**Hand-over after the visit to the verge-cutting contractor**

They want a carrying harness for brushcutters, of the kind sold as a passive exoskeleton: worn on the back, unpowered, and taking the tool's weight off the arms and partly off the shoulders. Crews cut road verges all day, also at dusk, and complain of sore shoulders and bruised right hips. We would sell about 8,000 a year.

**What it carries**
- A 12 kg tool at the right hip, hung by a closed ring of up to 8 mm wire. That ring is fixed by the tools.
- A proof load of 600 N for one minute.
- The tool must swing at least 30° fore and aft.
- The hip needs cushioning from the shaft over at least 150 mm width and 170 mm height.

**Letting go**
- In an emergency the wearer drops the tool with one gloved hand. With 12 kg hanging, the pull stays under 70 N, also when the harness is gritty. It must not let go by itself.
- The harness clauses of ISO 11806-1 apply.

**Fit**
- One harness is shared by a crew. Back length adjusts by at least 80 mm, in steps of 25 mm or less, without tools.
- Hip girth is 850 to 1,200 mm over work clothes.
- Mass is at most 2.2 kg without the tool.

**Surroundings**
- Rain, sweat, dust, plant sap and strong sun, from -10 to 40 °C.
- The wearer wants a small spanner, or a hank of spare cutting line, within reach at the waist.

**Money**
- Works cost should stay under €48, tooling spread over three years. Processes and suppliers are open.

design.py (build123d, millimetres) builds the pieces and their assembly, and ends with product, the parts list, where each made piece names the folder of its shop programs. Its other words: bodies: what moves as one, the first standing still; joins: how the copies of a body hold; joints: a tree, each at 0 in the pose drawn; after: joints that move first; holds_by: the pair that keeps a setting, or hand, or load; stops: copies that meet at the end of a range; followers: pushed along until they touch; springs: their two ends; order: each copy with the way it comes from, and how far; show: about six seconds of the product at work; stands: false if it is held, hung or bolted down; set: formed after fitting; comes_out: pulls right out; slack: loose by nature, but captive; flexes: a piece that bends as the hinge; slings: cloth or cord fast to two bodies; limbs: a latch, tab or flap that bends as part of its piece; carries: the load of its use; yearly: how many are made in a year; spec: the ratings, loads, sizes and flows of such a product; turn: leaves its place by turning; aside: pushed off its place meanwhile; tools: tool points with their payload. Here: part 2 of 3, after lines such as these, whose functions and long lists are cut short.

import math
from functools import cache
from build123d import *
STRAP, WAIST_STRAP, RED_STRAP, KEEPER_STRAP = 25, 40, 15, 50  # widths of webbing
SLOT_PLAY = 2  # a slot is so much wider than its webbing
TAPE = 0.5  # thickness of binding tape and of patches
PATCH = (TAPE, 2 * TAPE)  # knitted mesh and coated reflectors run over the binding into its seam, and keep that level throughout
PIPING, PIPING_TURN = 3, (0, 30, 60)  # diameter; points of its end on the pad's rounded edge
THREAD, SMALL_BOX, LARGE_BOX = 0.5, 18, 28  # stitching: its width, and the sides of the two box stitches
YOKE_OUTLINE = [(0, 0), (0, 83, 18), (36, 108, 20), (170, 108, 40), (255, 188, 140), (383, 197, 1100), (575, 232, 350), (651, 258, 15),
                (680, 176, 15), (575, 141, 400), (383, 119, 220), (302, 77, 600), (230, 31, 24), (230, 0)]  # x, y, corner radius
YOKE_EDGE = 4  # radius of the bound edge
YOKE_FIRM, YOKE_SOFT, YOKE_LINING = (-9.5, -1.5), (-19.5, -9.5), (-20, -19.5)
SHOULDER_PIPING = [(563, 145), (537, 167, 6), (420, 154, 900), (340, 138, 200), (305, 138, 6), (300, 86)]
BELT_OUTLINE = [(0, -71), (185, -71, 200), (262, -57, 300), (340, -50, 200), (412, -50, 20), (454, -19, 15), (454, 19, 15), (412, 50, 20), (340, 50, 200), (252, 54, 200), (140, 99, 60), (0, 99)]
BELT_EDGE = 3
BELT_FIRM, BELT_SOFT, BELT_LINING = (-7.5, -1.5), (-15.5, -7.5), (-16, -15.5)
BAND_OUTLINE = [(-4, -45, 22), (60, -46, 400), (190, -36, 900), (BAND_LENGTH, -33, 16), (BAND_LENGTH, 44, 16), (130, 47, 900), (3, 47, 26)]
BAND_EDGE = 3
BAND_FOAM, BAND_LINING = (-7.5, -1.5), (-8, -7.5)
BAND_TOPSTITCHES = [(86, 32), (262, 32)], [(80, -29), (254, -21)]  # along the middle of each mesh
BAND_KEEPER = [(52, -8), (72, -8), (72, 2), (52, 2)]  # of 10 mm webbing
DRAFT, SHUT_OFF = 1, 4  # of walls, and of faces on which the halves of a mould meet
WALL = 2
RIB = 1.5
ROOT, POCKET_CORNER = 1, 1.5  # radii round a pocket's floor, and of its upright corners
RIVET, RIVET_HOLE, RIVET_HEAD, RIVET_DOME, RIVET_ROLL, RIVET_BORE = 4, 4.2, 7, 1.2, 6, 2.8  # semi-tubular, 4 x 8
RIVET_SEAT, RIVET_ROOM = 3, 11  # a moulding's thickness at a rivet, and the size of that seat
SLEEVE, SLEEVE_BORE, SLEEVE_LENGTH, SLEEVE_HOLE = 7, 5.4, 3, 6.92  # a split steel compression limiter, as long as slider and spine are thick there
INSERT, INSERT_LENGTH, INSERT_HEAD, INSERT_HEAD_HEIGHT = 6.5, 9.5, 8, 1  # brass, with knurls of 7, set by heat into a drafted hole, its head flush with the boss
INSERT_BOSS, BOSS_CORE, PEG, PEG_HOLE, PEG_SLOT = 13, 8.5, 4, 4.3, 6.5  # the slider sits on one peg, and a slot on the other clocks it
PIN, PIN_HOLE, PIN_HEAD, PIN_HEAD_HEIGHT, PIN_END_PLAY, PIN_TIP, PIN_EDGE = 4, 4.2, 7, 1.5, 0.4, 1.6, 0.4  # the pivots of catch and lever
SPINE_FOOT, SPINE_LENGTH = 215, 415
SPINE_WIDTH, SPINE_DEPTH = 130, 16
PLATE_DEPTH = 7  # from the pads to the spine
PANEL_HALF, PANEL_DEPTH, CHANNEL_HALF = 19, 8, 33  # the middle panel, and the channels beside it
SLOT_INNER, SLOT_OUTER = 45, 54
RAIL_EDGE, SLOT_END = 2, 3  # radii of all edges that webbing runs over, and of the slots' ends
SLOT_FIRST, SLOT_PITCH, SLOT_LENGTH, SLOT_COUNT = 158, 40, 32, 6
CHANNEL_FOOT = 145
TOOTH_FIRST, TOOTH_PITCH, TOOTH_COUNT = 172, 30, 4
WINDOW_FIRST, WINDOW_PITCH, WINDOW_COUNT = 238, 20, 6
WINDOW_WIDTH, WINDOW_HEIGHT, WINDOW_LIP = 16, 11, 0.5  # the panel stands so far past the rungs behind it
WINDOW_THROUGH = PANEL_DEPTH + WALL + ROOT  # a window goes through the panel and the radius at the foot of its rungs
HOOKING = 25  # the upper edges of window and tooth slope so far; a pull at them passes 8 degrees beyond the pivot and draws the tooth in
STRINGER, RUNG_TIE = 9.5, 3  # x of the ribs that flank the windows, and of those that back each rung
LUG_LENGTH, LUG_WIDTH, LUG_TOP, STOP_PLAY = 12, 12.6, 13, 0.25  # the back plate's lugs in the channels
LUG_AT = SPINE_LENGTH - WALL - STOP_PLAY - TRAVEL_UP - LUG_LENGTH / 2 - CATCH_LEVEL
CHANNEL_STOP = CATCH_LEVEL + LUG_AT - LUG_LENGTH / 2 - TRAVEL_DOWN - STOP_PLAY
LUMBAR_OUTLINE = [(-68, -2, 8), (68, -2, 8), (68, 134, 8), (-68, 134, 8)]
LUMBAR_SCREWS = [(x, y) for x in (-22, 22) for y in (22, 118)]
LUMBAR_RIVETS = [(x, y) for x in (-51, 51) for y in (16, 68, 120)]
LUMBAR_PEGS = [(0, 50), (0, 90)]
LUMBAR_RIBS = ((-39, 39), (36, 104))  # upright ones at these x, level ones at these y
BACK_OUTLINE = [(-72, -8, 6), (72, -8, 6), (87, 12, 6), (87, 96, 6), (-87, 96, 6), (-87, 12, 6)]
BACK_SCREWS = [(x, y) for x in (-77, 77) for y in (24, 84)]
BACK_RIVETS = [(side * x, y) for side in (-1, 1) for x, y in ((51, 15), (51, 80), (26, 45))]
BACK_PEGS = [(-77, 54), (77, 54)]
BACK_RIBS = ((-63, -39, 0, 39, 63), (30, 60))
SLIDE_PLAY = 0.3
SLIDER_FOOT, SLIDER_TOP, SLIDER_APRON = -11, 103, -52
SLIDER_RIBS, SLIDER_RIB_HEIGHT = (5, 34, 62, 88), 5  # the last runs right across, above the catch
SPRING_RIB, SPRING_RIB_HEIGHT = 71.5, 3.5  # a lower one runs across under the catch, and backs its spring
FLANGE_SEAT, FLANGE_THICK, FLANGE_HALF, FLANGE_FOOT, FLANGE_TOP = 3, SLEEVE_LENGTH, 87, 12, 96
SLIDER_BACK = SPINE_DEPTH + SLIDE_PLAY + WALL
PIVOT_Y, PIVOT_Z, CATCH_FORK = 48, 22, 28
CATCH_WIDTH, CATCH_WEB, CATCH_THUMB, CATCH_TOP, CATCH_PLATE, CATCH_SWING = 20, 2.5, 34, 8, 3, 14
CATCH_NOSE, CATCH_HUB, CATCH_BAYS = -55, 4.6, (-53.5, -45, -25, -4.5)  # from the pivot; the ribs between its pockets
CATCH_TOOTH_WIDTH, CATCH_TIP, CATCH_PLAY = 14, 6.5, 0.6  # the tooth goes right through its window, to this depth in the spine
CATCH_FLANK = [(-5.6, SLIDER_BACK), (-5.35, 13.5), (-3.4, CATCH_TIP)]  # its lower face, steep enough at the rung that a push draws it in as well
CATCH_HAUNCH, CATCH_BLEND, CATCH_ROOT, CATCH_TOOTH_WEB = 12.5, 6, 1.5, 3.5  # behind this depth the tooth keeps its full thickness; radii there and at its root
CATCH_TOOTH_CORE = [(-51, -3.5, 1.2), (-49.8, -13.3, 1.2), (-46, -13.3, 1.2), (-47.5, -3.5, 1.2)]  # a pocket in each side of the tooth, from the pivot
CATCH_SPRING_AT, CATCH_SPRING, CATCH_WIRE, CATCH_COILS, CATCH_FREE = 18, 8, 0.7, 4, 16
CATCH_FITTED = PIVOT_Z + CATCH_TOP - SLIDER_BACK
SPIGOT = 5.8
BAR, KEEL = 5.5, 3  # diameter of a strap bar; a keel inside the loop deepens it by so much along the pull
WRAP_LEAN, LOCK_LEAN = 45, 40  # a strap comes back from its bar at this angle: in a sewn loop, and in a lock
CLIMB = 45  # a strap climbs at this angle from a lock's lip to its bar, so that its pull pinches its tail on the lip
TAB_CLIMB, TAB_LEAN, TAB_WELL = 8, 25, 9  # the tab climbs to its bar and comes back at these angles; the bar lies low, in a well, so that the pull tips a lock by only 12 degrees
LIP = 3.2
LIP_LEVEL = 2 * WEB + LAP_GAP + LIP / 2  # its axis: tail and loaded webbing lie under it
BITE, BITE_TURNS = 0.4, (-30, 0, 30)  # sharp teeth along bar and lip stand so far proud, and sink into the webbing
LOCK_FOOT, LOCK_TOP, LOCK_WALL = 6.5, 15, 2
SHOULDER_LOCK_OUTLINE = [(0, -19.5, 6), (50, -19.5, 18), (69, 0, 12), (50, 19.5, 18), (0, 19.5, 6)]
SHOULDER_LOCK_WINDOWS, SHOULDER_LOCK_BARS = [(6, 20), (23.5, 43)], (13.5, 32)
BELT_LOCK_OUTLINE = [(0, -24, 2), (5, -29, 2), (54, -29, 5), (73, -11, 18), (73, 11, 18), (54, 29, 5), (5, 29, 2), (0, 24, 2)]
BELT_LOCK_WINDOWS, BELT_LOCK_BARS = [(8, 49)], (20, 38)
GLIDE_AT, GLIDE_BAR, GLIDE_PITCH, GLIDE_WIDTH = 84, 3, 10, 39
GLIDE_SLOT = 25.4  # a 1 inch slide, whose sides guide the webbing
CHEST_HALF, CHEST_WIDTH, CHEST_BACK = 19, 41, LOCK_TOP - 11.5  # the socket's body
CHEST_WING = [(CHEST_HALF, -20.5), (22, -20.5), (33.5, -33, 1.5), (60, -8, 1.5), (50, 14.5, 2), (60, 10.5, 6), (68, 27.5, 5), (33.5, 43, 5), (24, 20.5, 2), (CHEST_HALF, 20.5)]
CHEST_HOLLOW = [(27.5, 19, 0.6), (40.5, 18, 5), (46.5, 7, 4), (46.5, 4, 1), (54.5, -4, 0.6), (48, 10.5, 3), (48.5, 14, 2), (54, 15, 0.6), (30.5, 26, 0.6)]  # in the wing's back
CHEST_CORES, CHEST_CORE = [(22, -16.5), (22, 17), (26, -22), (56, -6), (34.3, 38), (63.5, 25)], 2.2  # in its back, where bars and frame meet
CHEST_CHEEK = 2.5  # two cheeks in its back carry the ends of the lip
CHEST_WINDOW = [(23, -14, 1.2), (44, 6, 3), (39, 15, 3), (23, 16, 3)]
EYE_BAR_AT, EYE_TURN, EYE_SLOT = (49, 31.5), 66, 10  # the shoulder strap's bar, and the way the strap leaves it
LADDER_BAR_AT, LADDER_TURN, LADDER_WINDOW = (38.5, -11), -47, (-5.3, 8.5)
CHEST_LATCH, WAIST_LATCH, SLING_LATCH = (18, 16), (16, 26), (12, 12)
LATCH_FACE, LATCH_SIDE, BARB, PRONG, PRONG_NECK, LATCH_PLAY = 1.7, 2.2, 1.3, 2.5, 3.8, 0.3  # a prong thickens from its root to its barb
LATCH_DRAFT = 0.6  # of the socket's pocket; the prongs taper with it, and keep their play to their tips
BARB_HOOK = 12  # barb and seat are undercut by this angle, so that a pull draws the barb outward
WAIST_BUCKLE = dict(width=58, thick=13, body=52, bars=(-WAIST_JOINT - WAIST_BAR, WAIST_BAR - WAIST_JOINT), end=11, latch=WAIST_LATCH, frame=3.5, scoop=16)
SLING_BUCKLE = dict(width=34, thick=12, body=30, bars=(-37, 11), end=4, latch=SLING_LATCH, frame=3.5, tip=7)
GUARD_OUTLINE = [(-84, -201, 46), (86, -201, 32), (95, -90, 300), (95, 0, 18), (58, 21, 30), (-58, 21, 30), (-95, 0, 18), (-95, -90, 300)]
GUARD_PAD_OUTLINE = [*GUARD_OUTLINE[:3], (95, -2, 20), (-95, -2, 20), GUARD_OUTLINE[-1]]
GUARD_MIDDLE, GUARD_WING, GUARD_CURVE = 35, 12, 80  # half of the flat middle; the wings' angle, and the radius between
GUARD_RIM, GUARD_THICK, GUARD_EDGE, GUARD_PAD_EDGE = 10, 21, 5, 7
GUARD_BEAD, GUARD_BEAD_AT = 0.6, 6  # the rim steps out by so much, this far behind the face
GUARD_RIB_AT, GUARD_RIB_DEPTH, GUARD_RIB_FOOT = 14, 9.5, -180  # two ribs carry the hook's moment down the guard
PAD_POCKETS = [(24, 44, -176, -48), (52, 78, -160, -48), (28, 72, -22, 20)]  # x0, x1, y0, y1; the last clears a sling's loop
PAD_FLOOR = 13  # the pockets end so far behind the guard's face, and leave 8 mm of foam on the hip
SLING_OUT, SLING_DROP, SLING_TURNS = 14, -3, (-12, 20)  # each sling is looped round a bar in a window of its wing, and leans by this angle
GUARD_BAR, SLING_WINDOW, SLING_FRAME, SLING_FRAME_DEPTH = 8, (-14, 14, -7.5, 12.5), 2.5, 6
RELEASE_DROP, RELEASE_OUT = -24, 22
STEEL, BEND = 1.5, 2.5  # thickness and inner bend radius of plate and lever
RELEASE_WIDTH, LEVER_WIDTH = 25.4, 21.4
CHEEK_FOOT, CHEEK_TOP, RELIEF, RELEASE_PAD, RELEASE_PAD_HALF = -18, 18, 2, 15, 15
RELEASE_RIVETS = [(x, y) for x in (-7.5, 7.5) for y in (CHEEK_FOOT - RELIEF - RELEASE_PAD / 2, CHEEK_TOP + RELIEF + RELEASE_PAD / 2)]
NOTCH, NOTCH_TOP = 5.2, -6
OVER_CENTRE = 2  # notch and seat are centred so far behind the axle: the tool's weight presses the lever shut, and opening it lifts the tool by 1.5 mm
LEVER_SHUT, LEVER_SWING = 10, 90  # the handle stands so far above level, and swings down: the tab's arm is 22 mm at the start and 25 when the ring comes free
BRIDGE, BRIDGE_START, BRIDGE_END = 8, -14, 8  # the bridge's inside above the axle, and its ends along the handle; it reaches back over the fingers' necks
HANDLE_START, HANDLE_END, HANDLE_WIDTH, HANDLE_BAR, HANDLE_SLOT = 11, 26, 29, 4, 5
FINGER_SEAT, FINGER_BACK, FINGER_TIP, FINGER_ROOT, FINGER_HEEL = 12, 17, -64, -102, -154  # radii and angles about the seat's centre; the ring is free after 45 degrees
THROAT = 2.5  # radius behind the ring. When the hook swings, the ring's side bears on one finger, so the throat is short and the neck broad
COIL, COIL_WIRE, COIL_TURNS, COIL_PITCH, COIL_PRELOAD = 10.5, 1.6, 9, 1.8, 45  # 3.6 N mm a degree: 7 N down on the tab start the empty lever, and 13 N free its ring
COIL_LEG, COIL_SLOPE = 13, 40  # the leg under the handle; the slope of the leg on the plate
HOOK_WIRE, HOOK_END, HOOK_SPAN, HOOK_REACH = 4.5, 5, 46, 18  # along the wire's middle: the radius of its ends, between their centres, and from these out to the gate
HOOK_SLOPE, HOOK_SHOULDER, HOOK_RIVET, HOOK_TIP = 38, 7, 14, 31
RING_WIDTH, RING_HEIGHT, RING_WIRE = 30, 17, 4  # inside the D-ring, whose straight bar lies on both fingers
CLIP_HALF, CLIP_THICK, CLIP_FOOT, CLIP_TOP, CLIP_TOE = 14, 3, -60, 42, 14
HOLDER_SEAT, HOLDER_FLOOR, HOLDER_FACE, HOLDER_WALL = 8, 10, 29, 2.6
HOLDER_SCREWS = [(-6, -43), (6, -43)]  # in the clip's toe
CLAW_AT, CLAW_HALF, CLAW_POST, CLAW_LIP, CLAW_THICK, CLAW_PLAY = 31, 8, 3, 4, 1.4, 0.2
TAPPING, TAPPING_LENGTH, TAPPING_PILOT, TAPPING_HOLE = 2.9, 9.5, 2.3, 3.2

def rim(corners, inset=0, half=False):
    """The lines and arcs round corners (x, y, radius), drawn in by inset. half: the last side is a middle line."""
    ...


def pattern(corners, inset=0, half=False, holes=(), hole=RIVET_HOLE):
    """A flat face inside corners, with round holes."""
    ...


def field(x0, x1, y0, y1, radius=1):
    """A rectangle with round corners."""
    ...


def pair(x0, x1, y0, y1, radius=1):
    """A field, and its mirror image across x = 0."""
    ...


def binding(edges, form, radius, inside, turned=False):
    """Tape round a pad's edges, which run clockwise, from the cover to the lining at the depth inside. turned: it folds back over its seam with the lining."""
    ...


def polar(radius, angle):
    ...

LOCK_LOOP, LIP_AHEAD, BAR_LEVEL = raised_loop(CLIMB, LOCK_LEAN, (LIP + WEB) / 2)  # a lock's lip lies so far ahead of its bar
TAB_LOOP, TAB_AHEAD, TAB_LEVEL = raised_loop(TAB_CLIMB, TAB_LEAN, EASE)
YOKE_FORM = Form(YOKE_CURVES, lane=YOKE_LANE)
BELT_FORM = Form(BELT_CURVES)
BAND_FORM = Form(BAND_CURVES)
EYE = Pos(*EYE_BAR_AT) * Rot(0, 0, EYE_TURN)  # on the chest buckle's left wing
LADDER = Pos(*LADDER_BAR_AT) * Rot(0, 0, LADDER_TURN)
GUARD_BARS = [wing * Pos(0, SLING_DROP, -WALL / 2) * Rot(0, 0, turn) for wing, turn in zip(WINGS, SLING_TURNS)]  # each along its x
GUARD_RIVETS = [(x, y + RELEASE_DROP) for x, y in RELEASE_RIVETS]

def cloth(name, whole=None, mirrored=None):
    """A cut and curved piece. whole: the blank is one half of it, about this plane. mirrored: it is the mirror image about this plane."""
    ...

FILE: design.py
def make_yoke_binding():
    with BuildPart() as tape:
        add(binding(rim(YOKE_OUTLINE)[:-1], YOKE_FORM, YOKE_EDGE, YOKE_LINING[0], turned=True))
        mirror(about=Plane.XZ)
    return tape.part


def make_belt_binding():
    with BuildPart() as tape:
        add(binding(rim(BELT_OUTLINE[::-1])[:-1], BELT_FORM, BELT_EDGE, BELT_LINING[0], turned=True))
        mirror(about=Plane.YZ)
    return tape.part


def make_band_binding():
    with BuildPart() as tape:
        add(binding(rim(BAND_OUTLINE[::-1]), BAND_FORM, BAND_EDGE, BAND_LINING[0]))
    return tape.part


def make_left_piping():
    """Its front end turns down over the pad's inner edge."""
    flat = [edge @ (k / count) for edge in rim(SHOULDER_PIPING)[:-1] for count in [max(3, round(edge.length / 6))] for k in range(count)]
    shoulder = Wire(rim(YOKE_OUTLINE, YOKE_EDGE, half=True)).closest_points(flat[0])[0]
    corner = [shoulder + Vector(0, -across, up - YOKE_EDGE + TAPE) for across, up in (polar(YOKE_EDGE + PIPING / 2, angle) for angle in PIPING_TURN)]
    top = [point + Vector(0, 0, TAPE + PIPING / 2) for point in flat + [Vector(SHOULDER_PIPING[-1])]]
    with BuildPart() as piping:
        with BuildLine():
            path = Spline([YOKE_FORM.at(*point).position for point in corner + top])
        with BuildSketch(Plane(path @ 0, z_dir=path % 0)):
            Circle(PIPING / 2)
        sweep()
    return piping.part


def make_right_piping():
    with BuildPart() as piping:
        add(make_left_piping().mirror(Plane.XZ))
    return piping.part


def box_stitch(side):
    """A square of stitches with its two diagonals."""
    with BuildPart() as stitches:
        with BuildSketch():
            Rectangle(side, side)
            Rectangle(side - 2 * THREAD, side - 2 * THREAD, mode=Mode.SUBTRACT)
            for turn in (-45, 45):
                Rectangle((side - THREAD) * math.sqrt(2) - THREAD / 2, THREAD, rotation=turn)
        extrude(amount=THREAD)
    return stitches.part


def make_small_box_stitch():
    return box_stitch(SMALL_BOX)


def make_large_box_stitch():
    return box_stitch(LARGE_BOX)


def make_yoke_slip_stitch():
    return cloth("yoke slip stitch", whole=Plane.XZ)


def make_belt_slip_stitch():
    return cloth("belt slip stitch", whole=Plane.YZ)


def topstitch(ends):
    """A row of stitches along one of the rib band's meshes."""
    line = Edge.make_line(*ends)
    count = round(line.length / 8)
    with BuildPart() as row:
        with BuildSketch(*[BAND_FORM.at(point.X, point.Y, PATCH[1] + THREAD / 2) * Plane.YZ.location for point in (line @ (k / count) for k in range(count + 1))]):
            Rectangle(THREAD, THREAD)
        loft(ruled=True)
    return row.part


def make_upper_topstitch():
    return topstitch(BAND_TOPSTITCHES[0])


def make_lower_topstitch():
    return topstitch(BAND_TOPSTITCHES[1])


def bar_tack(strap):
    with BuildPart() as stitches:
        with BuildSketch():
            SlotOverall(strap - 2, 3 * THREAD, rotation=90)
        extrude(amount=THREAD)
    return stitches.part


def make_bar_tack():
    return bar_tack(STRAP)


def make_long_bar_tack():
    return bar_tack(WAIST_STRAP)


def make_short_bar_tack():
    return bar_tack(BAND_KEEPER[2][1] - BAND_KEEPER[0][1])


# ---- Spine, plates, slider and catch


def level(z, faces):
    """Faces, lifted to a height."""
    return [Pos(0, 0, z) * face for face in (faces if isinstance(faces, list) else [faces])]


def discs(points, d):
    return [Pos(*point) * Face(Wire.make_circle(d / 2)) for point in points]


def cored(faces, depth):
    """Drafted pockets that start at faces and reach along z by depth, each with a radius round its floor."""
    rooms = [Solid.extrude_taper(face if depth > 0 else -face, (0, 0, depth), DRAFT) for face in faces]
    return [room.fillet(ROOT, room.edges().group_by(Axis.Z)[-1 if depth > 0 else 0]) for room in rooms]


def leaning(bounds, z0, z1, leans):
    """A block on the rectangle x0, x1, y0, y1 at z0, whose four sides lean in by their angles up to z1."""
    top = [edge + side * (z1 - z0) * math.tan(math.radians(lean)) for edge, side, lean in zip(bounds, (1, -1, 1, -1), leans)]
    return Solid.make_loft([Pos(0, 0, z) * field(*plan, 0).outer_wire() for z, plan in ((z0, bounds), (z1, top))], ruled=True)


def hooked(z):
    """How far above a window's middle its sloping upper edge passes at a depth z."""
    return WINDOW_HEIGHT / 2 + (PANEL_DEPTH + WALL - z) * math.tan(math.radians(HOOKING))


def make_spine():
    top, floor, rail = SPINE_LENGTH - WALL, SPINE_DEPTH - WALL, SPINE_WIDTH / 2
    slots = [SLOT_FIRST + k * SLOT_PITCH for k in range(SLOT_COUNT)]
    teeth = [TOOTH_FIRST + k * TOOTH_PITCH for k in range(TOOTH_COUNT)]
    windows = [WINDOW_FIRST + k * WINDOW_PITCH for k in range(WINDOW_COUNT)]
    bays = lambda ends: [(y0 + RIB / 2, y1 - RIB / 2) for y0, y1 in zip(ends, ends[1:])]  # pockets with a rib between them
    bay, twin = (lambda *bounds: field(*bounds, POCKET_CORNER)), (lambda *bounds: pair(*bounds, POCKET_CORNER))
    with BuildPart() as spine:
        extrude(level(SPINE_DEPTH, field(-rail, rail, 0, SPINE_LENGTH, 5)), -SPINE_DEPTH, taper=DRAFT)
        extrude([face for y in slots for face in pair(SLOT_INNER, SLOT_OUTER, y - SLOT_LENGTH / 2, y + SLOT_LENGTH / 2, SLOT_END)], SPINE_DEPTH, taper=DRAFT, mode=Mode.SUBTRACT)
        fillet([edge for end in (0, -1) for edge in spine.edges().group_by(Axis.Z)[end]], RAIL_EDGE)
        # Front: the sunk middle panel, the two channels with their stops, and the hollow rails
        add(cored([bay(-CHANNEL_HALF, CHANNEL_HALF, WALL, top)], PANEL_DEPTH), mode=Mode.SUBTRACT)
        channels = twin(PANEL_HALF, CHANNEL_HALF, CHANNEL_FOOT, CHANNEL_STOP - WALL) + twin(PANEL_HALF, CHANNEL_HALF, CHANNEL_STOP, top)
        rails = twin(SLOT_OUTER + WALL, rail - WALL - 0.3, WALL + 1, top - 1)
        bridges = [face for y in slots[:-1] for face in twin(SLOT_INNER, SLOT_OUTER, y + SLOT_LENGTH / 2 + RIB, y + SLOT_PITCH - SLOT_LENGTH / 2 - RIB)]
        blind = twin(SLOT_INNER, SLOT_OUTER, WALL, slots[0] - SLOT_LENGTH / 2 - RIB) + twin(SLOT_INNER, SLOT_OUTER, slots[-1] + SLOT_LENGTH / 2 + RIB, top)
        add(cored(channels + rails + bridges + blind, floor), mode=Mode.SUBTRACT)
        # Teeth in the channels, each of three fins that a web joins at their tips; the outer two run on as low ribs and tie the panel to the strips
        fins = [face for y in teeth for k in (-5, 0, 5) for face in pair(CHANNEL_HALF - 8, CHANNEL_HALF + 1, y + k - 1, y + k + 1, 0.5)]
        extrude(level(floor, fins), -(floor - 2), taper=DRAFT)
        tips = [face for y in teeth for face in pair(CHANNEL_HALF - 8.1, CHANNEL_HALF - 6.1, y - 5.5, y + 5.5, 0)]
        extrude(level(floor, tips), -(floor - 2), taper=DRAFT)
        ties = [face for y in teeth for k in (-5, 5) for face in pair(PANEL_HALF - 1, CHANNEL_HALF - 7, y + k - RIB / 2, y + k + RIB / 2, 0)]
        extrude(level(floor, ties), PANEL_DEPTH - floor, taper=DRAFT)
        # Back: cored behind the strips, the foot and the panel, with a rung above and below each window, tied to the next
        strips = [face for y0, y1 in bays([WALL, 70, 140, 210, 280, 345, top]) for face in twin(CHANNEL_HALF + WALL, SLOT_INNER - WALL, y0, y1)]
        add(cored(level(SPINE_DEPTH, strips), -floor), mode=Mode.SUBTRACT)
        foot = [bay(WALL - CHANNEL_HALF, CHANNEL_HALF - WALL, y0, y1) for y0, y1 in bays([WALL, 38, 70, 102, CHANNEL_FOOT - RIB])]
        rungs = [y + side * ((WINDOW_HEIGHT + RIB) / 2 + WINDOW_LIP) for y in windows for side in (-1, 1)]
        whole, tied = bays([-STRINGER, STRINGER]), bays([-STRINGER, -RUNG_TIE, RUNG_TIE, STRINGER])
        panel = [bay(x0, x1, y0, y1) for k, (y0, y1) in enumerate(bays([CHANNEL_FOOT - RIB, 215, *rungs, 360, top])) for x0, x1 in (tied if k % 2 else whole)]
        panel += twin(STRINGER + RIB / 2, PANEL_HALF - WALL, CHANNEL_FOOT - RIB / 2, top - RIB / 2)
        add(cored(level(SPINE_DEPTH, foot + panel), PANEL_DEPTH - floor), mode=Mode.SUBTRACT)
        with BuildSketch(Plane.YZ):
            for y in windows:
                upper = [(y + hooked(z), z) for z in (PANEL_DEPTH, PANEL_DEPTH + WALL)]
                add(pattern([(y - WINDOW_HEIGHT / 2, PANEL_DEPTH), *upper, (y + WINDOW_HEIGHT / 2, WINDOW_THROUGH), (y - WINDOW_HEIGHT / 2, WINDOW_THROUGH)]))
        extrude(amount=WINDOW_WIDTH / 2, both=True, mode=Mode.SUBTRACT)
        extrude(level(PANEL_DEPTH + WALL, discs(LUMBAR_SCREWS, INSERT_BOSS)), SLEEVE_LENGTH - WALL, taper=DRAFT)
        extrude(discs(LUMBAR_SCREWS, SLEEVE_HOLE) + discs(LUMBAR_PEGS, PEG_HOLE), PANEL_DEPTH + SLEEVE_LENGTH, mode=Mode.SUBTRACT)
    return spine.part


def insert_seat():
    """The hole that an insert fills, from z = 0 down."""
    with BuildPart() as seat:
        extrude(discs([(0, 0)], INSERT_HEAD), -INSERT_HEAD_HEIGHT, taper=DRAFT)
        extrude(discs([(0, 0)], INSERT), -INSERT_LENGTH, taper=0.6)
    return seat.part


def mounting_plate(outline, ribs, face, screws, pegs, seat, rivets):
    """A ribbed plate that is riveted to a pad. Its ribs end at face; the bosses of its inserts and the shoulders of its pegs end at seat."""
    floor = WALL - PLATE_DEPTH
    with BuildPart() as plate:
        extrude(level(-PLATE_DEPTH, pattern(outline)), PLATE_DEPTH + face, taper=DRAFT)
        with BuildSketch(Plane.XY.offset(face), mode=Mode.PRIVATE) as pockets:
            add(pattern(outline, RIB))
            add([field(x - RIB / 2, x + RIB / 2, -200, 200, 0) for x in ribs[0]] + [field(-200, 200, y - RIB / 2, y + RIB / 2, 0) for y in ribs[1]], mode=Mode.SUBTRACT)
        extrude(pockets.sketch, floor - face, taper=DRAFT, mode=Mode.SUBTRACT)
        extrude(level(floor, discs(screws, INSERT_BOSS) + discs(pegs, 2 * PEG)), seat - floor, taper=DRAFT)
        extrude(level(floor, discs(rivets, RIVET_ROOM)), RIVET_SEAT - WALL, taper=DRAFT)
        extrude(level(seat, discs(pegs, PEG)), WALL)
        chamfer(plate.edges().group_by(Axis.Z)[-1], 0.5)
        extrude(level(-PLATE_DEPTH, discs(pegs, PEG)), PLATE_DEPTH + seat - WALL, taper=DRAFT, mode=Mode.SUBTRACT)
        extrude(level(-PLATE_DEPTH, discs(screws, BOSS_CORE)), PLATE_DEPTH + seat - INSERT_LENGTH, taper=DRAFT, mode=Mode.SUBTRACT)
        add([Pos(*at, seat) * insert_seat() for at in screws], mode=Mode.SUBTRACT)
        extrude(level(-PLATE_DEPTH, discs(rivets, RIVET_HOLE)), PLATE_DEPTH + seat, mode=Mode.SUBTRACT)
    return plate.part


def make_lumbar_plate():
    return mounting_plate(LUMBAR_OUTLINE, LUMBAR_RIBS, 0, LUMBAR_SCREWS, LUMBAR_PEGS, PANEL_DEPTH, LUMBAR_RIVETS)


def make_back_plate():
    lugs = [(side * (PANEL_HALF + CHANNEL_HALF) / 2, LUG_AT) for side in (-1, 1)]
    with BuildPart() as plate:
        add(mounting_plate(BACK_OUTLINE, BACK_RIBS, -SLIDE_PLAY, BACK_SCREWS, BACK_PEGS, FLANGE_SEAT, BACK_RIVETS))
        with BuildSketch(Plane.XY.offset(LUG_TOP)):
            with Locations(*lugs):
                RectangleRounded(LUG_WIDTH, LUG_LENGTH, 2.5)
        extrude(amount=WALL - PLATE_DEPTH - LUG_TOP, taper=-DRAFT)
        with BuildSketch(Plane.XY.offset(-PLATE_DEPTH)):
            with Locations(*lugs):
                RectangleRounded(LUG_WIDTH - 2 * RIB, LUG_LENGTH - 2 * RIB, 1)
        extrude(amount=PLATE_DEPTH + LUG_TOP - WALL, taper=DRAFT, mode=Mode.SUBTRACT)
    return plate.part


def slider_channel():
    """The room in the slider through which the spine runs."""
    half, roof = SPINE_WIDTH / 2 + SLIDE_PLAY, SPINE_DEPTH + SLIDE_PLAY
    mouth = half + roof * math.tan(math.radians(SHUT_OFF))
    with BuildPart() as channel:
        with BuildSketch(Plane.XZ):
            Polygon((-mouth, 0), (mouth, 0), (half, roof), (-half, roof), align=None)
        extrude(amount=200, both=True)
    return channel.part


def slider_moulding():
    half, cheek = SPINE_WIDTH / 2 + SLIDE_PLAY + WALL + 1, CATCH_WIDTH / 2 + SLIDE_PLAY
    with BuildPart() as slider:
        add(leaning((-half, half, SLIDER_FOOT, SLIDER_TOP), FLANGE_SEAT, SLIDER_BACK, (SHUT_OFF, SHUT_OFF, DRAFT, DRAFT)))
        fillet(slider.edges().group_by(Axis.Z)[-1].filter_by(Axis.Y), 2)
        extrude(level(FLANGE_SEAT, field(-FLANGE_HALF, FLANGE_HALF, FLANGE_FOOT, FLANGE_TOP, 8)), FLANGE_THICK)
        add(slider_channel(), mode=Mode.SUBTRACT)
        extrude(level(SLIDER_BACK, field(-PANEL_HALF, PANEL_HALF, SLIDER_APRON, 0, 6)), -WALL)  # it keeps dirt out of the windows
        ribs = [rib for y in SLIDER_RIBS[:-1] for rib in pair(cheek + 1, half - 4, y, y + RIB, 0.5)] + [field(4 - half, half - 4, SLIDER_RIBS[-1], SLIDER_RIBS[-1] + RIB, 0.5)]
        extrude(level(SLIDER_BACK, ribs + pair(cheek + 0.2, cheek + 0.2 + WALL, SLIDER_FOOT + 2, SLIDER_TOP - 2, 0.5)), SLIDER_RIB_HEIGHT, taper=DRAFT)
        extrude(level(SLIDER_BACK, field(4 - half, half - 4, SPRING_RIB, SPRING_RIB + RIB, 0.5)), SPRING_RIB_HEIGHT, taper=DRAFT)
        # The catch: its cheeks, its window and the spigot of its spring
        extrude(level(SLIDER_BACK, pair(cheek, CATCH_FORK / 2, PIVOT_Y - 9, PIVOT_Y + 9)), PIVOT_Z + 6 - SLIDER_BACK, taper=DRAFT)
        with BuildSketch(Plane.XY.offset(SLIDER_BACK)):
            add(field(-cheek, cheek, PIVOT_Y - 11, PIVOT_Y + 12))
            add(field(-CATCH_TOOTH_WIDTH / 2 - SLIDE_PLAY, CATCH_TOOTH_WIDTH / 2 + SLIDE_PLAY, -WINDOW_HEIGHT / 2 - 1, WINDOW_HEIGHT / 2, 0.3))
        extrude(amount=-WALL, mode=Mode.SUBTRACT)
        extrude(level(SLIDER_BACK, discs([(0, PIVOT_Y + CATCH_SPRING_AT)], SPIGOT)), 2)
        with BuildSketch(Plane.XY.offset(FLANGE_SEAT)):
            add(discs(BACK_SCREWS, SLEEVE_HOLE) + discs(BACK_PEGS[:1], PEG_HOLE))
            with Locations(BACK_PEGS[1]):
                SlotOverall(PEG_SLOT, PEG_HOLE)
        extrude(amount=FLANGE_THICK, mode=Mode.SUBTRACT)
    return slider.part


def make_slider():
    with BuildPart() as slider:
        add(slider_moulding())
        with Locations(Pos(0, PIVOT_Y, PIVOT_Z) * Rot(0, 90, 0)):
            Cylinder(PIN_HOLE / 2, CATCH_FORK, mode=Mode.SUBTRACT)
    return slider.part


def make_height_catch():
    """About its pivot, which is z; x runs up the spine and y backward. At rest its nose lies on the slider; pressed, its heel does."""
    half, rest, top = CATCH_WIDTH / 2, SLIDER_BACK - PIVOT_Z, CATCH_TOP + CATCH_PLATE
    heel = lambda x: (x, (rest + x * math.sin(math.radians(CATCH_SWING))) / math.cos(math.radians(CATCH_SWING)))
    side = [(CATCH_NOSE, top), (CATCH_NOSE, rest), (-9, rest, 5), (-4, -CATCH_HUB), (3, -CATCH_HUB), (5, 0), (7, CATCH_TOP, 2), (CATCH_THUMB - 4, CATCH_TOP, POCKET_CORNER),
            heel(CATCH_THUMB - 3), heel(CATCH_THUMB), (CATCH_THUMB, top)]
    hook = [(hooked(z) - CATCH_PLAY, z) for z in (CATCH_TIP + 0.6, CATCH_HAUNCH)]
    tooth = [(y - PIVOT_Y, z - PIVOT_Z) for y, z in [*CATCH_FLANK, (hook[0][0] - 0.6, CATCH_TIP), *hook]]
    haunch = tooth[-1][0]
    root = [(*tooth[-1], CATCH_BLEND), (haunch, rest, CATCH_ROOT), (haunch + 3, rest), (haunch + 3, rest + 1), (tooth[0][0], rest + 1)]
    pockets = [field(x0 + RIB / 2, x1 - RIB / 2, rest + CATCH_WEB, top - CATCH_WEB, POCKET_CORNER) for x0, x1 in zip(CATCH_BAYS, CATCH_BAYS[1:])]
    pockets.append(field(-3.5, 4, CATCH_HUB - 0.5, top - CATCH_WEB, POCKET_CORNER))
    with BuildPart() as catch:
        extrude(pattern(side), half, taper=DRAFT / 2)
        extrude(pattern(tooth[:-1] + root), CATCH_TOOTH_WIDTH / 2, taper=DRAFT / 2)
        extrude([field(x, x + 1.5, top - 1, top + 0.8, 0.5) for x in range(CATCH_THUMB - 16, CATCH_THUMB, 4)], half - 2, taper=DRAFT / 2)
        add(cored(level(half, pockets), CATCH_WEB / 2 - half), mode=Mode.SUBTRACT)
        add(cored(level(CATCH_TOOTH_WIDTH / 2, pattern(CATCH_TOOTH_CORE)), (CATCH_TOOTH_WEB - CATCH_TOOTH_WIDTH) / 2), mode=Mode.SUBTRACT)
        extrude(discs([(0, 0)], PIN_HOLE), half, taper=-DRAFT / 2, mode=Mode.SUBTRACT)
        mirror(about=Plane.XY)
        with Locations(Pos(CATCH_SPRING_AT, CATCH_TOP - 0.5) * Rot(90, 0, 0)):
            Cylinder(SPIGOT / 2, 3)
    return catch.part


def make_catch_spring():
    with BuildPart() as spring:
        with BuildSketch():
            Circle(CATCH_SPRING / 2)
            Circle(CATCH_SPRING / 2 - CATCH_WIRE, mode=Mode.SUBTRACT)
        extrude(amount=CATCH_FITTED)
    return spring.part


# ---- Ladder locks, glides and buckles


def teeth(centre, d, way):
    """Pointed teeth on the top (90) or the bottom (-90) of a round bar's section."""
    return [Pos(*centre) * Rot(0, 0, way + turn) * Pos(d / 2 + BITE, 0) * pattern([(0, 0), (-2 * BITE, 1.5 * BITE), (-2 * BITE, -1.5 * BITE)]) for turn in BITE_TURNS]


def keeled(centre, first, last, depth):
    """The section of a bar whose keel follows its tangents at two angles, and ends so far beyond the round."""
    middle, half = (first + last) / 2, math.radians(last - first) / 2
    reach = (BAR / 2 - (BAR / 2 + depth) * math.cos(half)) / math.sin(half)
    keel = pattern([(0, 0), polar(BAR / 2, first - middle), (BAR / 2 + depth, -reach, 0.5), (BAR / 2 + depth, reach, 0.5), polar(BAR / 2, last - middle)])
    return [*discs([centre], BAR), Pos(*centre) * Rot(0, 0, middle) * keel]


def gripping_bars(length, nose):
    """A lock's toothed bar, at x = 0, and the toothed lip between it and the nose."""
    bar, lip = (0, BAR_LEVEL), (LIP_AHEAD, LIP_LEVEL)
    with BuildPart() as bars:
        with BuildSketch(Plane.XZ):
            add(keeled(bar, -90 - CLIMB, -DRAFT, KEEL) + discs([lip], LIP))
            add(field(LIP_AHEAD - LIP / 2, LIP_AHEAD + LIP / 2, LIP_LEVEL, BAR_LEVEL, 0))
            add(field(LIP_AHEAD, nose, BAR_LEVEL - WALL, BAR_LEVEL, 0))
            add(teeth(bar, BAR, 90) + teeth(lip, LIP, -90))
        extrude(amount=length / 2, both=True)
    return bars.part


def tab_well(bar, strap):
    """The room over a lock's low first bar."""
    slot = (strap + SLOT_PLAY) / 2
    return leaning((bar - TAB_WELL / 2, bar + TAB_WELL / 2, -slot - 0.15, slot + 0.15), TAB_LEVEL, LOCK_TOP, (-SHUT_OFF, -SHUT_OFF, -DRAFT, -DRAFT))

def ladder_lock(outline, windows, bars, strap):
    """The first bar takes the sewn tab. The strap goes round the second, and pinches its tail on the lip."""
    slot, nose = (strap + SLOT_PLAY) / 2, windows[-1][1]
    with BuildPart() as lock:
        extrude(level(BAR_LEVEL, pattern(outline)), LOCK_TOP - BAR_LEVEL, taper=DRAFT)
        fillet(lock.edges().group_by(Axis.Z)[-1], 1)
        extrude(level(BAR_LEVEL, pattern(outline)), LOCK_FOOT - BAR_LEVEL, taper=DRAFT)
        extrude(level(BAR_LEVEL, field(-1, 100, -slot, slot, 0)), -BAR_LEVEL, taper=-DRAFT, mode=Mode.SUBTRACT)
        extrude(level(LOCK_TOP, [field(x0, x1, -slot - 0.1, slot + 0.1, 2) for x0, x1 in windows]), BAR_LEVEL - LOCK_TOP, taper=DRAFT, mode=Mode.SUBTRACT)
        with BuildSketch(Plane.XY.offset(LOCK_FOOT), mode=Mode.PRIVATE) as hollow:
            add(pattern(outline, LOCK_WALL - 0.2))
            add(field(windows[0][0] - LOCK_WALL, nose + LOCK_WALL, -slot - LOCK_WALL, slot + LOCK_WALL, 3), mode=Mode.SUBTRACT)
        extrude(hollow.sketch, LOCK_TOP - WALL - LOCK_FOOT, taper=DRAFT, mode=Mode.SUBTRACT)
        with BuildSketch(*[Plane.XZ.offset(side * (slot + LOCK_WALL / 2 - 0.05)) for side in (-1, 1)]):
            first, last, low = bars[0] - TAB_WELL / 2, bars[1] + LIP_AHEAD + LIP, TAB_LEVEL - BAR / 2 - 0.5
            add(pattern([(first, LOCK_FOOT + 1), (first + 0.1, low, 2.5), (last - 0.1, low, 2), (last, LOCK_FOOT + 1)]))  # the cheeks that carry bars and lip
        extrude(amount=LOCK_WALL / 2 - 0.1, both=True)
        add(tab_well(bars[0], strap), mode=Mode.SUBTRACT)
        with Locations((bars[0], 0, TAB_LEVEL)):
            Cylinder(BAR / 2, 2 * slot + LOCK_WALL, rotation=(90, 0, 0))
        add(Pos(bars[1], 0) * gripping_bars(2 * slot + LOCK_WALL, nose + 0.5 - bars[1]))
    return lock.part


def make_shoulder_lock():
    return ladder_lock(SHOULDER_LOCK_OUTLINE, SHOULDER_LOCK_WINDOWS, SHOULDER_LOCK_BARS, STRAP)


def make_belt_lock():
    return ladder_lock(BELT_LOCK_OUTLINE, BELT_LOCK_WINDOWS, BELT_LOCK_BARS, WAIST_STRAP)


def make_glide():
    with BuildPart() as glide:
        with BuildSketch():
            RectangleRounded(2 * GLIDE_PITCH + GLIDE_BAR + 2, GLIDE_WIDTH, 5)
            with Locations((-GLIDE_PITCH / 2, 0), (GLIDE_PITCH / 2, 0)):
                SlotOverall(GLIDE_WIDTH - 6, GLIDE_PITCH - GLIDE_BAR - 1, rotation=90, mode=Mode.SUBTRACT)
            Rectangle(3 * GLIDE_PITCH, GLIDE_SLOT, mode=Mode.SUBTRACT)
        extrude(amount=GLIDE_BAR / 2 + 0.4, both=True)
        with GridLocations(GLIDE_PITCH, 0, 3, 1):
            Cylinder(GLIDE_BAR / 2, GLIDE_SLOT + 1, rotation=(90, 0, 0))
    return glide.part


def latch_pocket(width, thick, latch, draft=LATCH_DRAFT):
    """The room for a plug's prongs, from the joint at x = 0 toward -x, about z = 0."""
    with BuildPart() as pocket:
        with BuildSketch(Plane.YZ):
            RectangleRounded(width - 2 * LATCH_SIDE, thick - 2 * LATCH_FACE, 0.6)
        extrude(amount=-sum(latch) - 3, taper=draft)
    return pocket.part


def barb_seat(width, mouth, y):
    """The point of a finger bay's undercut end that lies at y."""
    return (y - width / 2 + LATCH_SIDE) * math.tan(math.radians(BARB_HOOK)) - mouth, y


def finger_bays(width, latch):
    """The two windows through which the prongs are pressed."""
    mouth, bay = latch
    outer, inner = width / 2 + 1, width / 2 - LATCH_SIDE - 2
    corners = [barb_seat(width, mouth, outer), (*barb_seat(width, mouth, inner), 1), (4 - mouth - bay, inner, 4), (-mouth - bay, outer)]
    return [pattern([(x, side * y, *radius) for x, y, *radius in corners]) for side in (-1, 1)]


def prongs(width, thick, latch, draft=LATCH_DRAFT):
    """Two barbed prongs with a long lead-in, and the tongue that guides them."""
    (mouth, bay), arm = latch, width / 2 - LATCH_SIDE - LATCH_PLAY - 0.1
    barb, tip = arm + LATCH_PLAY + BARB, 1 - mouth - bay
    half = lambda x: thick / 2 - LATCH_FACE - LATCH_PLAY + x * math.tan(math.radians(draft))
    with BuildPart() as fork:
        with BuildSketch():
            add(pattern([(2, arm - PRONG - 1.5), (2, arm), *[barb_seat(width, mouth + LATCH_PLAY, y) for y in (arm, barb)], (-mouth - 0.45 * bay, barb, 8), (tip, arm - 2.5, 0.6),
                         (tip, arm - 4.3, 0.6), (-mouth - 0.4 * bay, arm - PRONG, 8), (1 - mouth, arm - PRONG_NECK, 10), (-1.5, arm - PRONG, 3)]))
            mirror(about=Plane.XZ)
            add(field(tip + 2, 2, -1.8, 1.8, 1.5))
        extrude(amount=thick / 2, both=True)
        extrude(Plane.XZ * pattern([(tip, -half(tip)), (2, -half(2)), (2, half(2)), (tip, half(tip))]), width, both=True, mode=Mode.INTERSECT)
    return fork.part


@cache
def chest_wing():
    """The chest buckle's left wing: an eye for the shoulder strap and a ladder lock for the strap below."""
    slot = (STRAP + SLOT_PLAY) / 2
    with BuildPart() as wing:
        extrude(level(BAR_LEVEL, pattern(CHEST_WING)), LOCK_TOP - BAR_LEVEL, taper=DRAFT)
        extrude(level(BAR_LEVEL, pattern(CHEST_WING)), LOCK_FOOT - BAR_LEVEL, taper=DRAFT)
        openings = [pattern(CHEST_WINDOW), EYE * field(-EYE_SLOT, 12, -slot - 0.1, slot + 0.1, 2), LADDER * field(*LADDER_WINDOW, -slot - 0.1, slot + 0.1)]
        extrude(level(BAR_LEVEL, openings), LOCK_TOP - BAR_LEVEL, taper=-DRAFT, mode=Mode.SUBTRACT)
        extrude(level(BAR_LEVEL, openings + [LADDER * field(0, 20, -slot - 0.1, slot + 0.1, 0)]), -BAR_LEVEL, taper=-DRAFT, mode=Mode.SUBTRACT)
        extrude(level(LOCK_FOOT, pattern(CHEST_HOLLOW)), LOCK_TOP - WALL - LOCK_FOOT, taper=DRAFT, mode=Mode.SUBTRACT)
        cheeks = [LADDER * field(-BAR, LADDER_WINDOW[1] + LOCK_WALL, y, y + CHEST_CHEEK, 0.5) for y in (slot + 0.2, -slot - 0.2 - CHEST_CHEEK)]
        extrude(level(LOCK_FOOT, cheeks), LIP_LEVEL - LIP / 2 - BITE - LOCK_FOOT, taper=DRAFT)
        with BuildSketch(Plane(EYE * Plane.XZ.location)):
            add(keeled((0, BAR_LEVEL), -WRAP_LEAN, WRAP_LEAN, KEEL / 4))
        extrude(amount=slot + LOCK_WALL / 2, both=True)
        add(LADDER * gripping_bars(2 * slot + LOCK_WALL, LADDER_WINDOW[1] + LOCK_WALL))
        extrude(discs(CHEST_CORES, CHEST_CORE), LOCK_TOP - WALL, taper=DRAFT, mode=Mode.SUBTRACT)
    return wing.part


CHEST_JOINT = Pos(CHEST_HALF - LATCH_PLAY, 0, (LOCK_TOP + CHEST_BACK) / 2)


def make_chest_socket():
    with BuildPart() as socket:
        plan = field(-CHEST_HALF - 0.5, CHEST_HALF - LATCH_PLAY, -CHEST_WIDTH / 2, CHEST_WIDTH / 2)
        extrude(level(BAR_LEVEL, plan), LOCK_TOP - BAR_LEVEL, taper=DRAFT)
        extrude(level(BAR_LEVEL, plan), CHEST_BACK - BAR_LEVEL, taper=DRAFT)
        bays = [Pos(CHEST_HALF - LATCH_PLAY, 0) * bay for bay in finger_bays(CHEST_WIDTH, CHEST_LATCH)]
        extrude(level(BAR_LEVEL, bays), LOCK_TOP, both=True, mode=Mode.SUBTRACT)
        add(CHEST_JOINT * latch_pocket(CHEST_WIDTH, LOCK_TOP - CHEST_BACK, CHEST_LATCH), mode=Mode.SUBTRACT)
        add(chest_wing().mirror(Plane.YZ))
    return socket.part


def make_chest_plug():
    with BuildPart() as plug:
        add(chest_wing())
        add(CHEST_JOINT * prongs(CHEST_WIDTH, LOCK_TOP - CHEST_BACK, CHEST_LATCH))
    return plug.part


def buckle_half(plug, width, thick, body, bars, end, latch, frame, scoop=0, tip=0):
    """One half of a bought side-release buckle: an open frame with a round bar for its strap. scoop: the radius of the hollows for the fingers. tip: the frame tapers to a round end so thick."""
    slot, bar = width / 2 - frame, bars[plug]
    far = bar + math.copysign(end, bar)
    with BuildPart() as half:
        extrude(field(LATCH_PLAY, far, -width / 2, width / 2, 3) if plug else field(far, 0, -width / 2, width / 2, 3), thick / 2, both=True)
        fillet(half.edges().group_by(Axis.Z)[0] + half.edges().group_by(Axis.Z)[-1], 1)
        if tip:
            start, beyond = (LATCH_PLAY + 2, -1) if plug else (3 - body, 1)
            flank = [(beyond, thick / 2), (start, thick / 2, 10), (far, tip / 2, tip / 2)]
            extrude(Plane.XZ * pattern(flank + [(x, -z, *radius) for x, z, *radius in flank[::-1]]), width, both=True, mode=Mode.INTERSECT)
        extrude(field(4, 2 * far, -slot, slot) if plug else field(2 * far, -body, -slot, slot), thick, both=True, mode=Mode.SUBTRACT)
        with Locations((bar, 0)):
            Cylinder(BAR / 2, 2 * slot + 1, rotation=(90, 0, 0))
        if end > BAR:  # a back bar closes the frame
            with Locations((far - math.copysign(2.5, bar), 0, 1.6 - thick / 2)):
                Box(3, 2 * slot + 1, 2.6)
        if plug:
            add(prongs(width, thick, latch, draft=0))
        else:
            extrude(finger_bays(width, latch), thick, both=True, mode=Mode.SUBTRACT)
            if scoop:
                extrude(discs([(-latch[0] - latch[1] / 2 - 1, side * (width / 2 + scoop / 2)) for side in (-1, 1)], 2 * scoop), thick, both=True, mode=Mode.SUBTRACT)
            add(latch_pocket(width, thick, latch, draft=0), mode=Mode.SUBTRACT)
    return half.part


def make_waist_socket():
    return buckle_half(False, **WAIST_BUCKLE)


def make_waist_plug():
    return buckle_half(True, **WAIST_BUCKLE)


def make_sling_socket():
    return buckle_half(False, **SLING_BUCKLE)


def make_sling_plug():
    return buckle_half(True, **SLING_BUCKLE)


# ---- Hip guard and tool release


def behind_guard(depth):
    """All that lies more than depth behind the guard's face."""
    drop = -150 * math.tan(math.radians(GUARD_WING))
    section = [(GUARD_MIDDLE + 150, drop), (GUARD_MIDDLE, 0, GUARD_CURVE), (-GUARD_MIDDLE, 0, GUARD_CURVE), (-GUARD_MIDDLE - 150, drop), (-GUARD_MIDDLE - 150, -150), (GUARD_MIDDLE + 150, -150)]
    return Solid.extrude(Plane.XZ.offset(-100) * pattern(section, depth), (0, -400, 0))


def rim_edges(body, way, facing=0.95):
    """The edges round a body's front (1) or back (-1)."""
    edges = [edge for face in body.faces() if face.normal_at().Z * way > facing for edge in face.edges()]
    return [edge for edge in edges if edges.count(edge) == 1]


def guard_body(outline, inset, front, back, edge):
    """A drafted body between two depths behind the guard's face, its front edge rounded."""
    with BuildPart() as body:
        extrude(level(-40, pattern(outline, inset)), 41, taper=DRAFT)
        add(behind_guard(front), mode=Mode.INTERSECT)
        fillet(rim_edges(body.part, 1), edge)
        add(behind_guard(back), mode=Mode.SUBTRACT)
    return body.part


def wing_prism(k, plan, taper):
    """A drafted prism through the front (0) or rear (1) wing; its plan is drawn about the sling's bar."""
    middle = (GUARD_BARS[k] * Pos(0, 0, -WALL)).position
    return Solid.extrude_taper(Pos(middle.X, middle.Y, middle.Z + 10) * Rot(0, 0, SLING_TURNS[k]) * plan, (0, 0, -20), taper)


def sling_window(k, grown, taper):
    x0, x1, y0, y1 = SLING_WINDOW
    return wing_prism(k, field(x0 - grown, x1 + grown, y0 - grown, y1 + grown, 2 + grown), taper)


def make_guard_shell():
    with BuildPart() as shell:
        add(guard_body(GUARD_OUTLINE, 0, 0, GUARD_RIM - 1, GUARD_EDGE))
        add(guard_body(GUARD_OUTLINE, -GUARD_BEAD, GUARD_BEAD_AT, GUARD_RIM, GUARD_BEAD / 2))
        add(guard_body(GUARD_OUTLINE, WALL, WALL, GUARD_RIM + 1, GUARD_EDGE - WALL), mode=Mode.SUBTRACT)
        top = GUARD_OUTLINE[4][1] - WALL / 2
        extrude(level(-WALL, pair(GUARD_RIB_AT - WALL / 2, GUARD_RIB_AT + WALL / 2, GUARD_RIB_FOOT, top - 1, 0.5)), WALL - GUARD_RIB_DEPTH, taper=DRAFT / 2)
        extrude(level(-WALL, field(-GUARD_RIB_AT, GUARD_RIB_AT, RELEASE_DROP + CHEEK_FOOT - RELIEF - RELEASE_PAD - 5, top - 6)), WALL - RIVET_SEAT)
        extrude(discs(GUARD_RIVETS, RIVET_HOLE), -RIVET_SEAT, mode=Mode.SUBTRACT)
        for k, bar in enumerate(GUARD_BARS):
            add((sling_window(k, SLING_FRAME, DRAFT) & behind_guard(WALL / 2)) - behind_guard(SLING_FRAME_DEPTH))
            add(sling_window(k, 0, -DRAFT), mode=Mode.SUBTRACT)
            with BuildPart(bar * Rot(0, 90, 0)) as rod:
                Cylinder(GUARD_BAR / 2, SLING_WINDOW[1] - SLING_WINDOW[0] + 2 * SLING_FRAME)
                fillet(rod.edges().filter_by(GeomType.CIRCLE), SLING_FRAME)
            add(wing_prism(k, field(*SLING_WINDOW[:2], -1, 1, 0.5), -DRAFT) & behind_guard(WALL / 2), mode=Mode.SUBTRACT)  # it is cored from behind
    return shell.part


def make_guard_pad():
    """Moulded foam with a smooth skin. Its pockets clear the shell's ribs and rivets, and let a sling be changed with the pad in place."""
    with BuildPart() as pad:
        add(guard_body(GUARD_PAD_OUTLINE, WALL + 0.2, WALL, GUARD_THICK, GUARD_EDGE - 1))
        fillet(rim_edges(pad.part, -1), GUARD_PAD_EDGE)
        hollows = [field(-GUARD_RIB_AT - 3, GUARD_RIB_AT + 3, GUARD_RIB_FOOT - 3, 20, 4), *[face for pocket in PAD_POCKETS for face in pair(*pocket, 6)]]
        add([Solid.extrude_taper(face, (0, 0, -30), 2 * DRAFT) - behind_guard(PAD_FLOOR) for face in hollows], mode=Mode.SUBTRACT)
    return pad.part


def on_handle(along, above, angle):
    """The (z, y) of a point of the lever when its handle stands at an angle above level."""
    (a, b), (c, d) = polar(along, angle), polar(above, angle + 90)
    return a + c, b + d


def arc_corners(radius, start, end, first=1):
    """Three corners that give an arc about the origin between two angles, with a small round at each end. first: the radius of that at its start."""
    half = (end - start) / 2
    beyond = lambda angle, way, corner: (*polar(math.hypot(radius, corner + 0.5), angle + math.copysign(math.degrees(math.atan2(corner + 0.5, radius)), way)), corner)
    return [beyond(start, -half, first), (*polar(radius / math.cos(math.radians(half)), start + half), radius), beyond(end, half, 1)]


# The release plate's cheek, as (z, y), from the web round to the web. Its ear stops the lever shut, and its jaw stops it open.
CHEEK = [(-RELEASE_OUT, CHEEK_FOOT), *[(side * NOTCH / 2 - OVER_CENTRE, *rest) for side, *rest in ((-1, CHEEK_FOOT, 1.5), (-1, NOTCH_TOP, 2), (1, NOTCH_TOP, 2), (1, CHEEK_FOOT, 1.5))],
         (9, CHEEK_FOOT, 2), (*on_handle(16, BRIDGE, LEVER_SHUT - LEVER_SWING), 1), (*on_handle(2, BRIDGE, LEVER_SHUT - LEVER_SWING), 1), (*on_handle(7, BRIDGE + STEEL, LEVER_SHUT), 1),
         (*on_handle(16, BRIDGE + STEEL, LEVER_SHUT), 1), (11, CHEEK_TOP, 2), (-RELEASE_OUT, CHEEK_TOP)]
# The lever's side, as (z, y), from the bridge round to the bridge. The finger's seat is an arc about a centre behind the axle, so the load turns it shut.
SEAT_CENTRE = polar(-OVER_CENTRE, -LEVER_SHUT)
FINGER = [(z + SEAT_CENTRE[0], y + SEAT_CENTRE[1], radius) for z, y, radius in arc_corners(FINGER_SEAT, FINGER_ROOT, FINGER_TIP, THROAT) + arc_corners(FINGER_BACK, FINGER_TIP, FINGER_HEEL)]
LEVER_SIDE = [(BRIDGE_END, BRIDGE + 2 * STEEL), (BRIDGE_END, 2, 3), (3.5, -5, 5), (-6, -5, THROAT), *FINGER, (BRIDGE_START, 4.5, 1), (BRIDGE_START, BRIDGE + 2 * STEEL)]
LEVER_HANDLE = [(-LEVER_WIDTH / 2 + STEEL + BEND, BRIDGE_END), (-LEVER_WIDTH / 2 + STEEL + BEND, HANDLE_START, 1), (-HANDLE_WIDTH / 2, HANDLE_START, 1), (-HANDLE_WIDTH / 2, HANDLE_END, 2)]
RED_SLOT = (-(RED_STRAP + SLOT_PLAY) / 2, (RED_STRAP + SLOT_PLAY) / 2, HANDLE_END - HANDLE_BAR - HANDLE_SLOT, HANDLE_END - HANDLE_BAR)


def channel_section(width, height):
    """A U of sheet steel that stands on its outside, its legs toward +y."""
    half = width / 2
    return pattern([(-half, height), (-half, 0, BEND + STEEL), (half, 0, BEND + STEEL), (half, height), (half - STEEL, height), (half - STEEL, STEEL, BEND), (STEEL - half, STEEL, BEND), (STEEL - half, height)])


def release_web():
    """The flat of the release plate above its cheeks: a neck and a pad for two rivets."""
    neck = RELEASE_WIDTH / 2 - STEEL - BEND
    return [(neck, 0), (neck, RELIEF, 0.8), (RELEASE_PAD_HALF, RELIEF, 1), (RELEASE_PAD_HALF, RELIEF + RELEASE_PAD, 3)]


def both_sides(corners):
    return corners + [(-x, *rest) for x, *rest in corners[::-1]]


def make_release_plate():
    with BuildPart() as plate:
        extrude(Plane.XZ.shift_origin((0, 0, -RELEASE_OUT)) * channel_section(RELEASE_WIDTH, 60), 40, both=True)
        extrude(Plane.ZY * pattern(CHEEK), RELEASE_WIDTH, both=True, mode=Mode.INTERSECT)
        pad = pattern(both_sides(release_web()))
        extrude(level(-RELEASE_OUT, [Pos(0, CHEEK_TOP) * pad, Pos(0, CHEEK_FOOT) * Rot(0, 0, 180) * pad]), STEEL)
        extrude(level(-RELEASE_OUT, discs(RELEASE_RIVETS, RIVET_HOLE)), STEEL, mode=Mode.SUBTRACT)
        Cylinder(PIN_HOLE / 2, 2 * RELEASE_WIDTH, rotation=(0, 90, 0), mode=Mode.SUBTRACT)
    return plate.part


def make_release_lever():
    with BuildPart() as lever:
        extrude(Pos(0, BRIDGE + STEEL) * Rot(0, 0, 180) * channel_section(LEVER_WIDTH, 60), 40, both=True)
        extrude(Plane.ZY * pattern(LEVER_SIDE), LEVER_WIDTH, both=True, mode=Mode.INTERSECT)
        extrude(Plane.XZ.offset(-BRIDGE) * pattern(both_sides(LEVER_HANDLE)), -STEEL)
        extrude(Plane.XZ.offset(-BRIDGE) * field(*RED_SLOT), -STEEL, mode=Mode.SUBTRACT)
        Cylinder(PIN_HOLE / 2, 2 * LEVER_WIDTH, rotation=(0, 90, 0), mode=Mode.SUBTRACT)
    return lever.part


# The lever's spring, in the release's z and y: one leg stands on the plate's web, and the other lifts the handle.
COIL_LIFT = math.degrees(math.asin((BRIDGE - COIL_WIRE / 2) / math.hypot(COIL_LEG, COIL / 2)) - math.atan2(COIL / 2, COIL_LEG))
COIL_ANGLE = 360 * COIL_TURNS + COIL_SLOPE - LEVER_SHUT - COIL_LIFT
COIL_FOOT = (RELEASE_OUT - STEEL - COIL_WIRE / 2 * math.sin(math.radians(COIL_SLOPE)) + polar(COIL / 2, COIL_SLOPE + 90)[0]) / math.cos(math.radians(COIL_SLOPE))


def lever_spring_path():
    """The foot, the coil and the leg."""
    height, start = COIL_PITCH * COIL_ANGLE / 360, Plane.ZY.location * Rot(0, 0, COIL_SLOPE + 90)
    coil = start * Pos(0, 0, -height / 2) * Edge.make_helix(COIL_PITCH, height, COIL / 2, lefthand=True)
    first, last = (Vector(0, (coil % end).Y, (coil % end).Z).normalized() for end in (0, 1))
    return [Edge.make_line(coil @ 0 - first * COIL_FOOT, coil @ 0), coil, Edge.make_line(coil @ 1, coil @ 1 + last * COIL_LEG)]


def make_lever_spring():
    with BuildPart() as spring:
        foot, coil, leg = lever_spring_path()
        with BuildSketch(Plane(coil @ 0, z_dir=coil % 0)):
            Circle(COIL_WIRE / 2)
        sweep(path=coil, is_frenet=True)
        for end, way in zip(sorted(spring.faces().filter_by(GeomType.PLANE), key=lambda face: (face.center() - coil @ 0).length), (foot @ 0 - foot @ 1, leg @ 1 - leg @ 0)):
            extrude(end, way.length, way.normalized())
    return spring.part


def make_hook():
    """The bow of a bought snap hook, with the load toward +z."""
    corner = HOOK_END * math.tan(math.radians(45 + HOOK_SLOPE / 2))
    shoulder = (HOOK_REACH + HOOK_END) * math.tan(math.radians(HOOK_SLOPE)) - corner
    corners = [(HOOK_REACH, HOOK_TIP), (HOOK_REACH, HOOK_SPAN - shoulder, HOOK_SHOULDER), (-HOOK_END, HOOK_SPAN + corner, HOOK_END), (-HOOK_END, -corner, HOOK_END),
               (HOOK_REACH, shoulder, HOOK_SHOULDER), (HOOK_REACH, HOOK_RIVET + HOOK_WIRE / 2)]
    with BuildPart() as bow:
        with BuildSketch(Plane((HOOK_REACH, 0, HOOK_TIP))):
            Circle(HOOK_WIRE / 2)
        sweep(path=Plane.XZ * Wire(rim(corners)[:-1]))
        with Locations(*[(HOOK_REACH, side * HOOK_WIRE * 0.68, z) for side in (-1, 1) for z in (HOOK_RIVET + HOOK_WIRE * 0.25, HOOK_TIP - HOOK_WIRE * 0.1)]):
            Box(2 * HOOK_WIRE, HOOK_WIRE, 2 * HOOK_WIRE, mode=Mode.SUBTRACT)  # flats for the gate's forks
        with Locations((HOOK_REACH - 0.83 * HOOK_WIRE, 0, HOOK_TIP + 0.45 * HOOK_WIRE)):
            Box(2 * HOOK_WIRE, HOOK_WIRE, 0.44 * HOOK_WIRE, mode=Mode.SUBTRACT)  # the notch for the gate's pin
        with Locations((HOOK_REACH, 0, HOOK_RIVET)):
            Cylinder(0.175 * HOOK_WIRE + 0.05, HOOK_WIRE, rotation=(90, 0, 0), mode=Mode.SUBTRACT)
    return bow.part


def make_hook_gate():
    length, up = HOOK_TIP - HOOK_RIVET, (Align.CENTER, Align.CENTER, Align.MIN)
    with BuildPart() as gate:
        with Locations((HOOK_REACH, 0, HOOK_RIVET)):
            with Locations((0, 0, -HOOK_WIRE / 2)):
                Cylinder(HOOK_WIRE / 2, length + 1.34 * HOOK_WIRE, align=up)
            Box(2 * HOOK_WIRE, 0.4 * HOOK_WIRE, 1.56 * HOOK_WIRE, mode=Mode.SUBTRACT)
            with Locations((0, 0, length - 0.15 * HOOK_WIRE)):
                Box(2 * HOOK_WIRE, 0.4 * HOOK_WIRE, 2 * HOOK_WIRE, align=up, mode=Mode.SUBTRACT)
            Cylinder(0.175 * HOOK_WIRE, HOOK_WIRE, rotation=(90, 0, 0))
            with Locations((0, 0, length + 0.45 * HOOK_WIRE)):
                Cylinder(0.15 * HOOK_WIRE, 0.95 * HOOK_WIRE, rotation=(90, 0, 0))
    return gate.part


def make_hook_ring():
    """A welded D-ring, about the centre of its bow."""
    half, bar = (RING_WIDTH + RING_WIRE) / 2, RING_HEIGHT - RING_WIDTH / 2 + RING_WIRE / 2
    with BuildPart() as ring:
        with BuildLine():
            FilletPolyline((half, 0), (half, bar), (-half, bar), (-half, 0), radius=0.75 * RING_WIRE)
            CenterArc((0, 0), half, 180, 180)
        with BuildSketch(Plane.XZ.shift_origin((half, 0, 0))):
            Circle(RING_WIRE / 2)
        sweep()
    return ring.part


# ---- Holder


def clip_rebate():
    """The room in the tongue's back for the lip of the holder's claw."""
    half = CLAW_HALF + CLAW_PLAY
    return Solid.extrude_taper(field(-half, half, CLAW_AT - CLAW_LIP - CLAW_PLAY, CLAW_AT + CLAW_POST + CLAW_LIP + 2 * CLAW_PLAY, 0.5), (0, 0, CLAW_THICK + CLAW_PLAY / 2), DRAFT)


def make_holder_clip():
    """Its tongue is pushed up through the keeper. The holder then hooks into the tongue's eye, and is screwed to the toe."""
    toe = both_sides([(9, CLIP_FOOT, 3), (CLIP_HALF + 3, CLIP_FOOT + 6, 3), (CLIP_HALF + 3, CLIP_FOOT + CLIP_TOE, 3)])
    eye = field(-CLAW_HALF - CLAW_PLAY / 2, CLAW_HALF + CLAW_PLAY / 2, CLAW_AT - CLAW_PLAY / 2, CLAW_AT + CLAW_POST + CLAW_LIP + 1.5 * CLAW_PLAY, 0.3)
    with BuildPart() as clip:
        extrude(field(-CLIP_HALF, CLIP_HALF, CLIP_FOOT + 10, CLIP_TOP, 6), CLIP_THICK, taper=DRAFT)
        chamfer(clip.edges().group_by(Axis.Z)[-1], 1)
        extrude([pattern(toe), *discs(HOLDER_SCREWS, 7)], HOLDER_SEAT, taper=DRAFT)
        extrude(pattern(toe, WALL), HOLDER_SEAT - WALL, taper=DRAFT, mode=Mode.SUBTRACT)
        extrude(level(HOLDER_SEAT, discs(HOLDER_SCREWS, TAPPING_PILOT + 0.1)), -HOLDER_SEAT, taper=0.6, mode=Mode.SUBTRACT)
        add(clip_rebate(), mode=Mode.SUBTRACT)
        extrude(level(CLAW_THICK, eye), CLIP_THICK, taper=-DRAFT, mode=Mode.SUBTRACT)
    return clip.part


def claw_window():
    """The room over the claw's lip, open through the holder's floor."""
    return leaning((-CLAW_HALF - 0.1, CLAW_HALF + 0.1, CLAW_AT - CLAW_LIP - 0.1, CLAW_AT), CLAW_THICK, HOLDER_FLOOR, (-SHUT_OFF, -SHUT_OFF, -SHUT_OFF, -DRAFT))
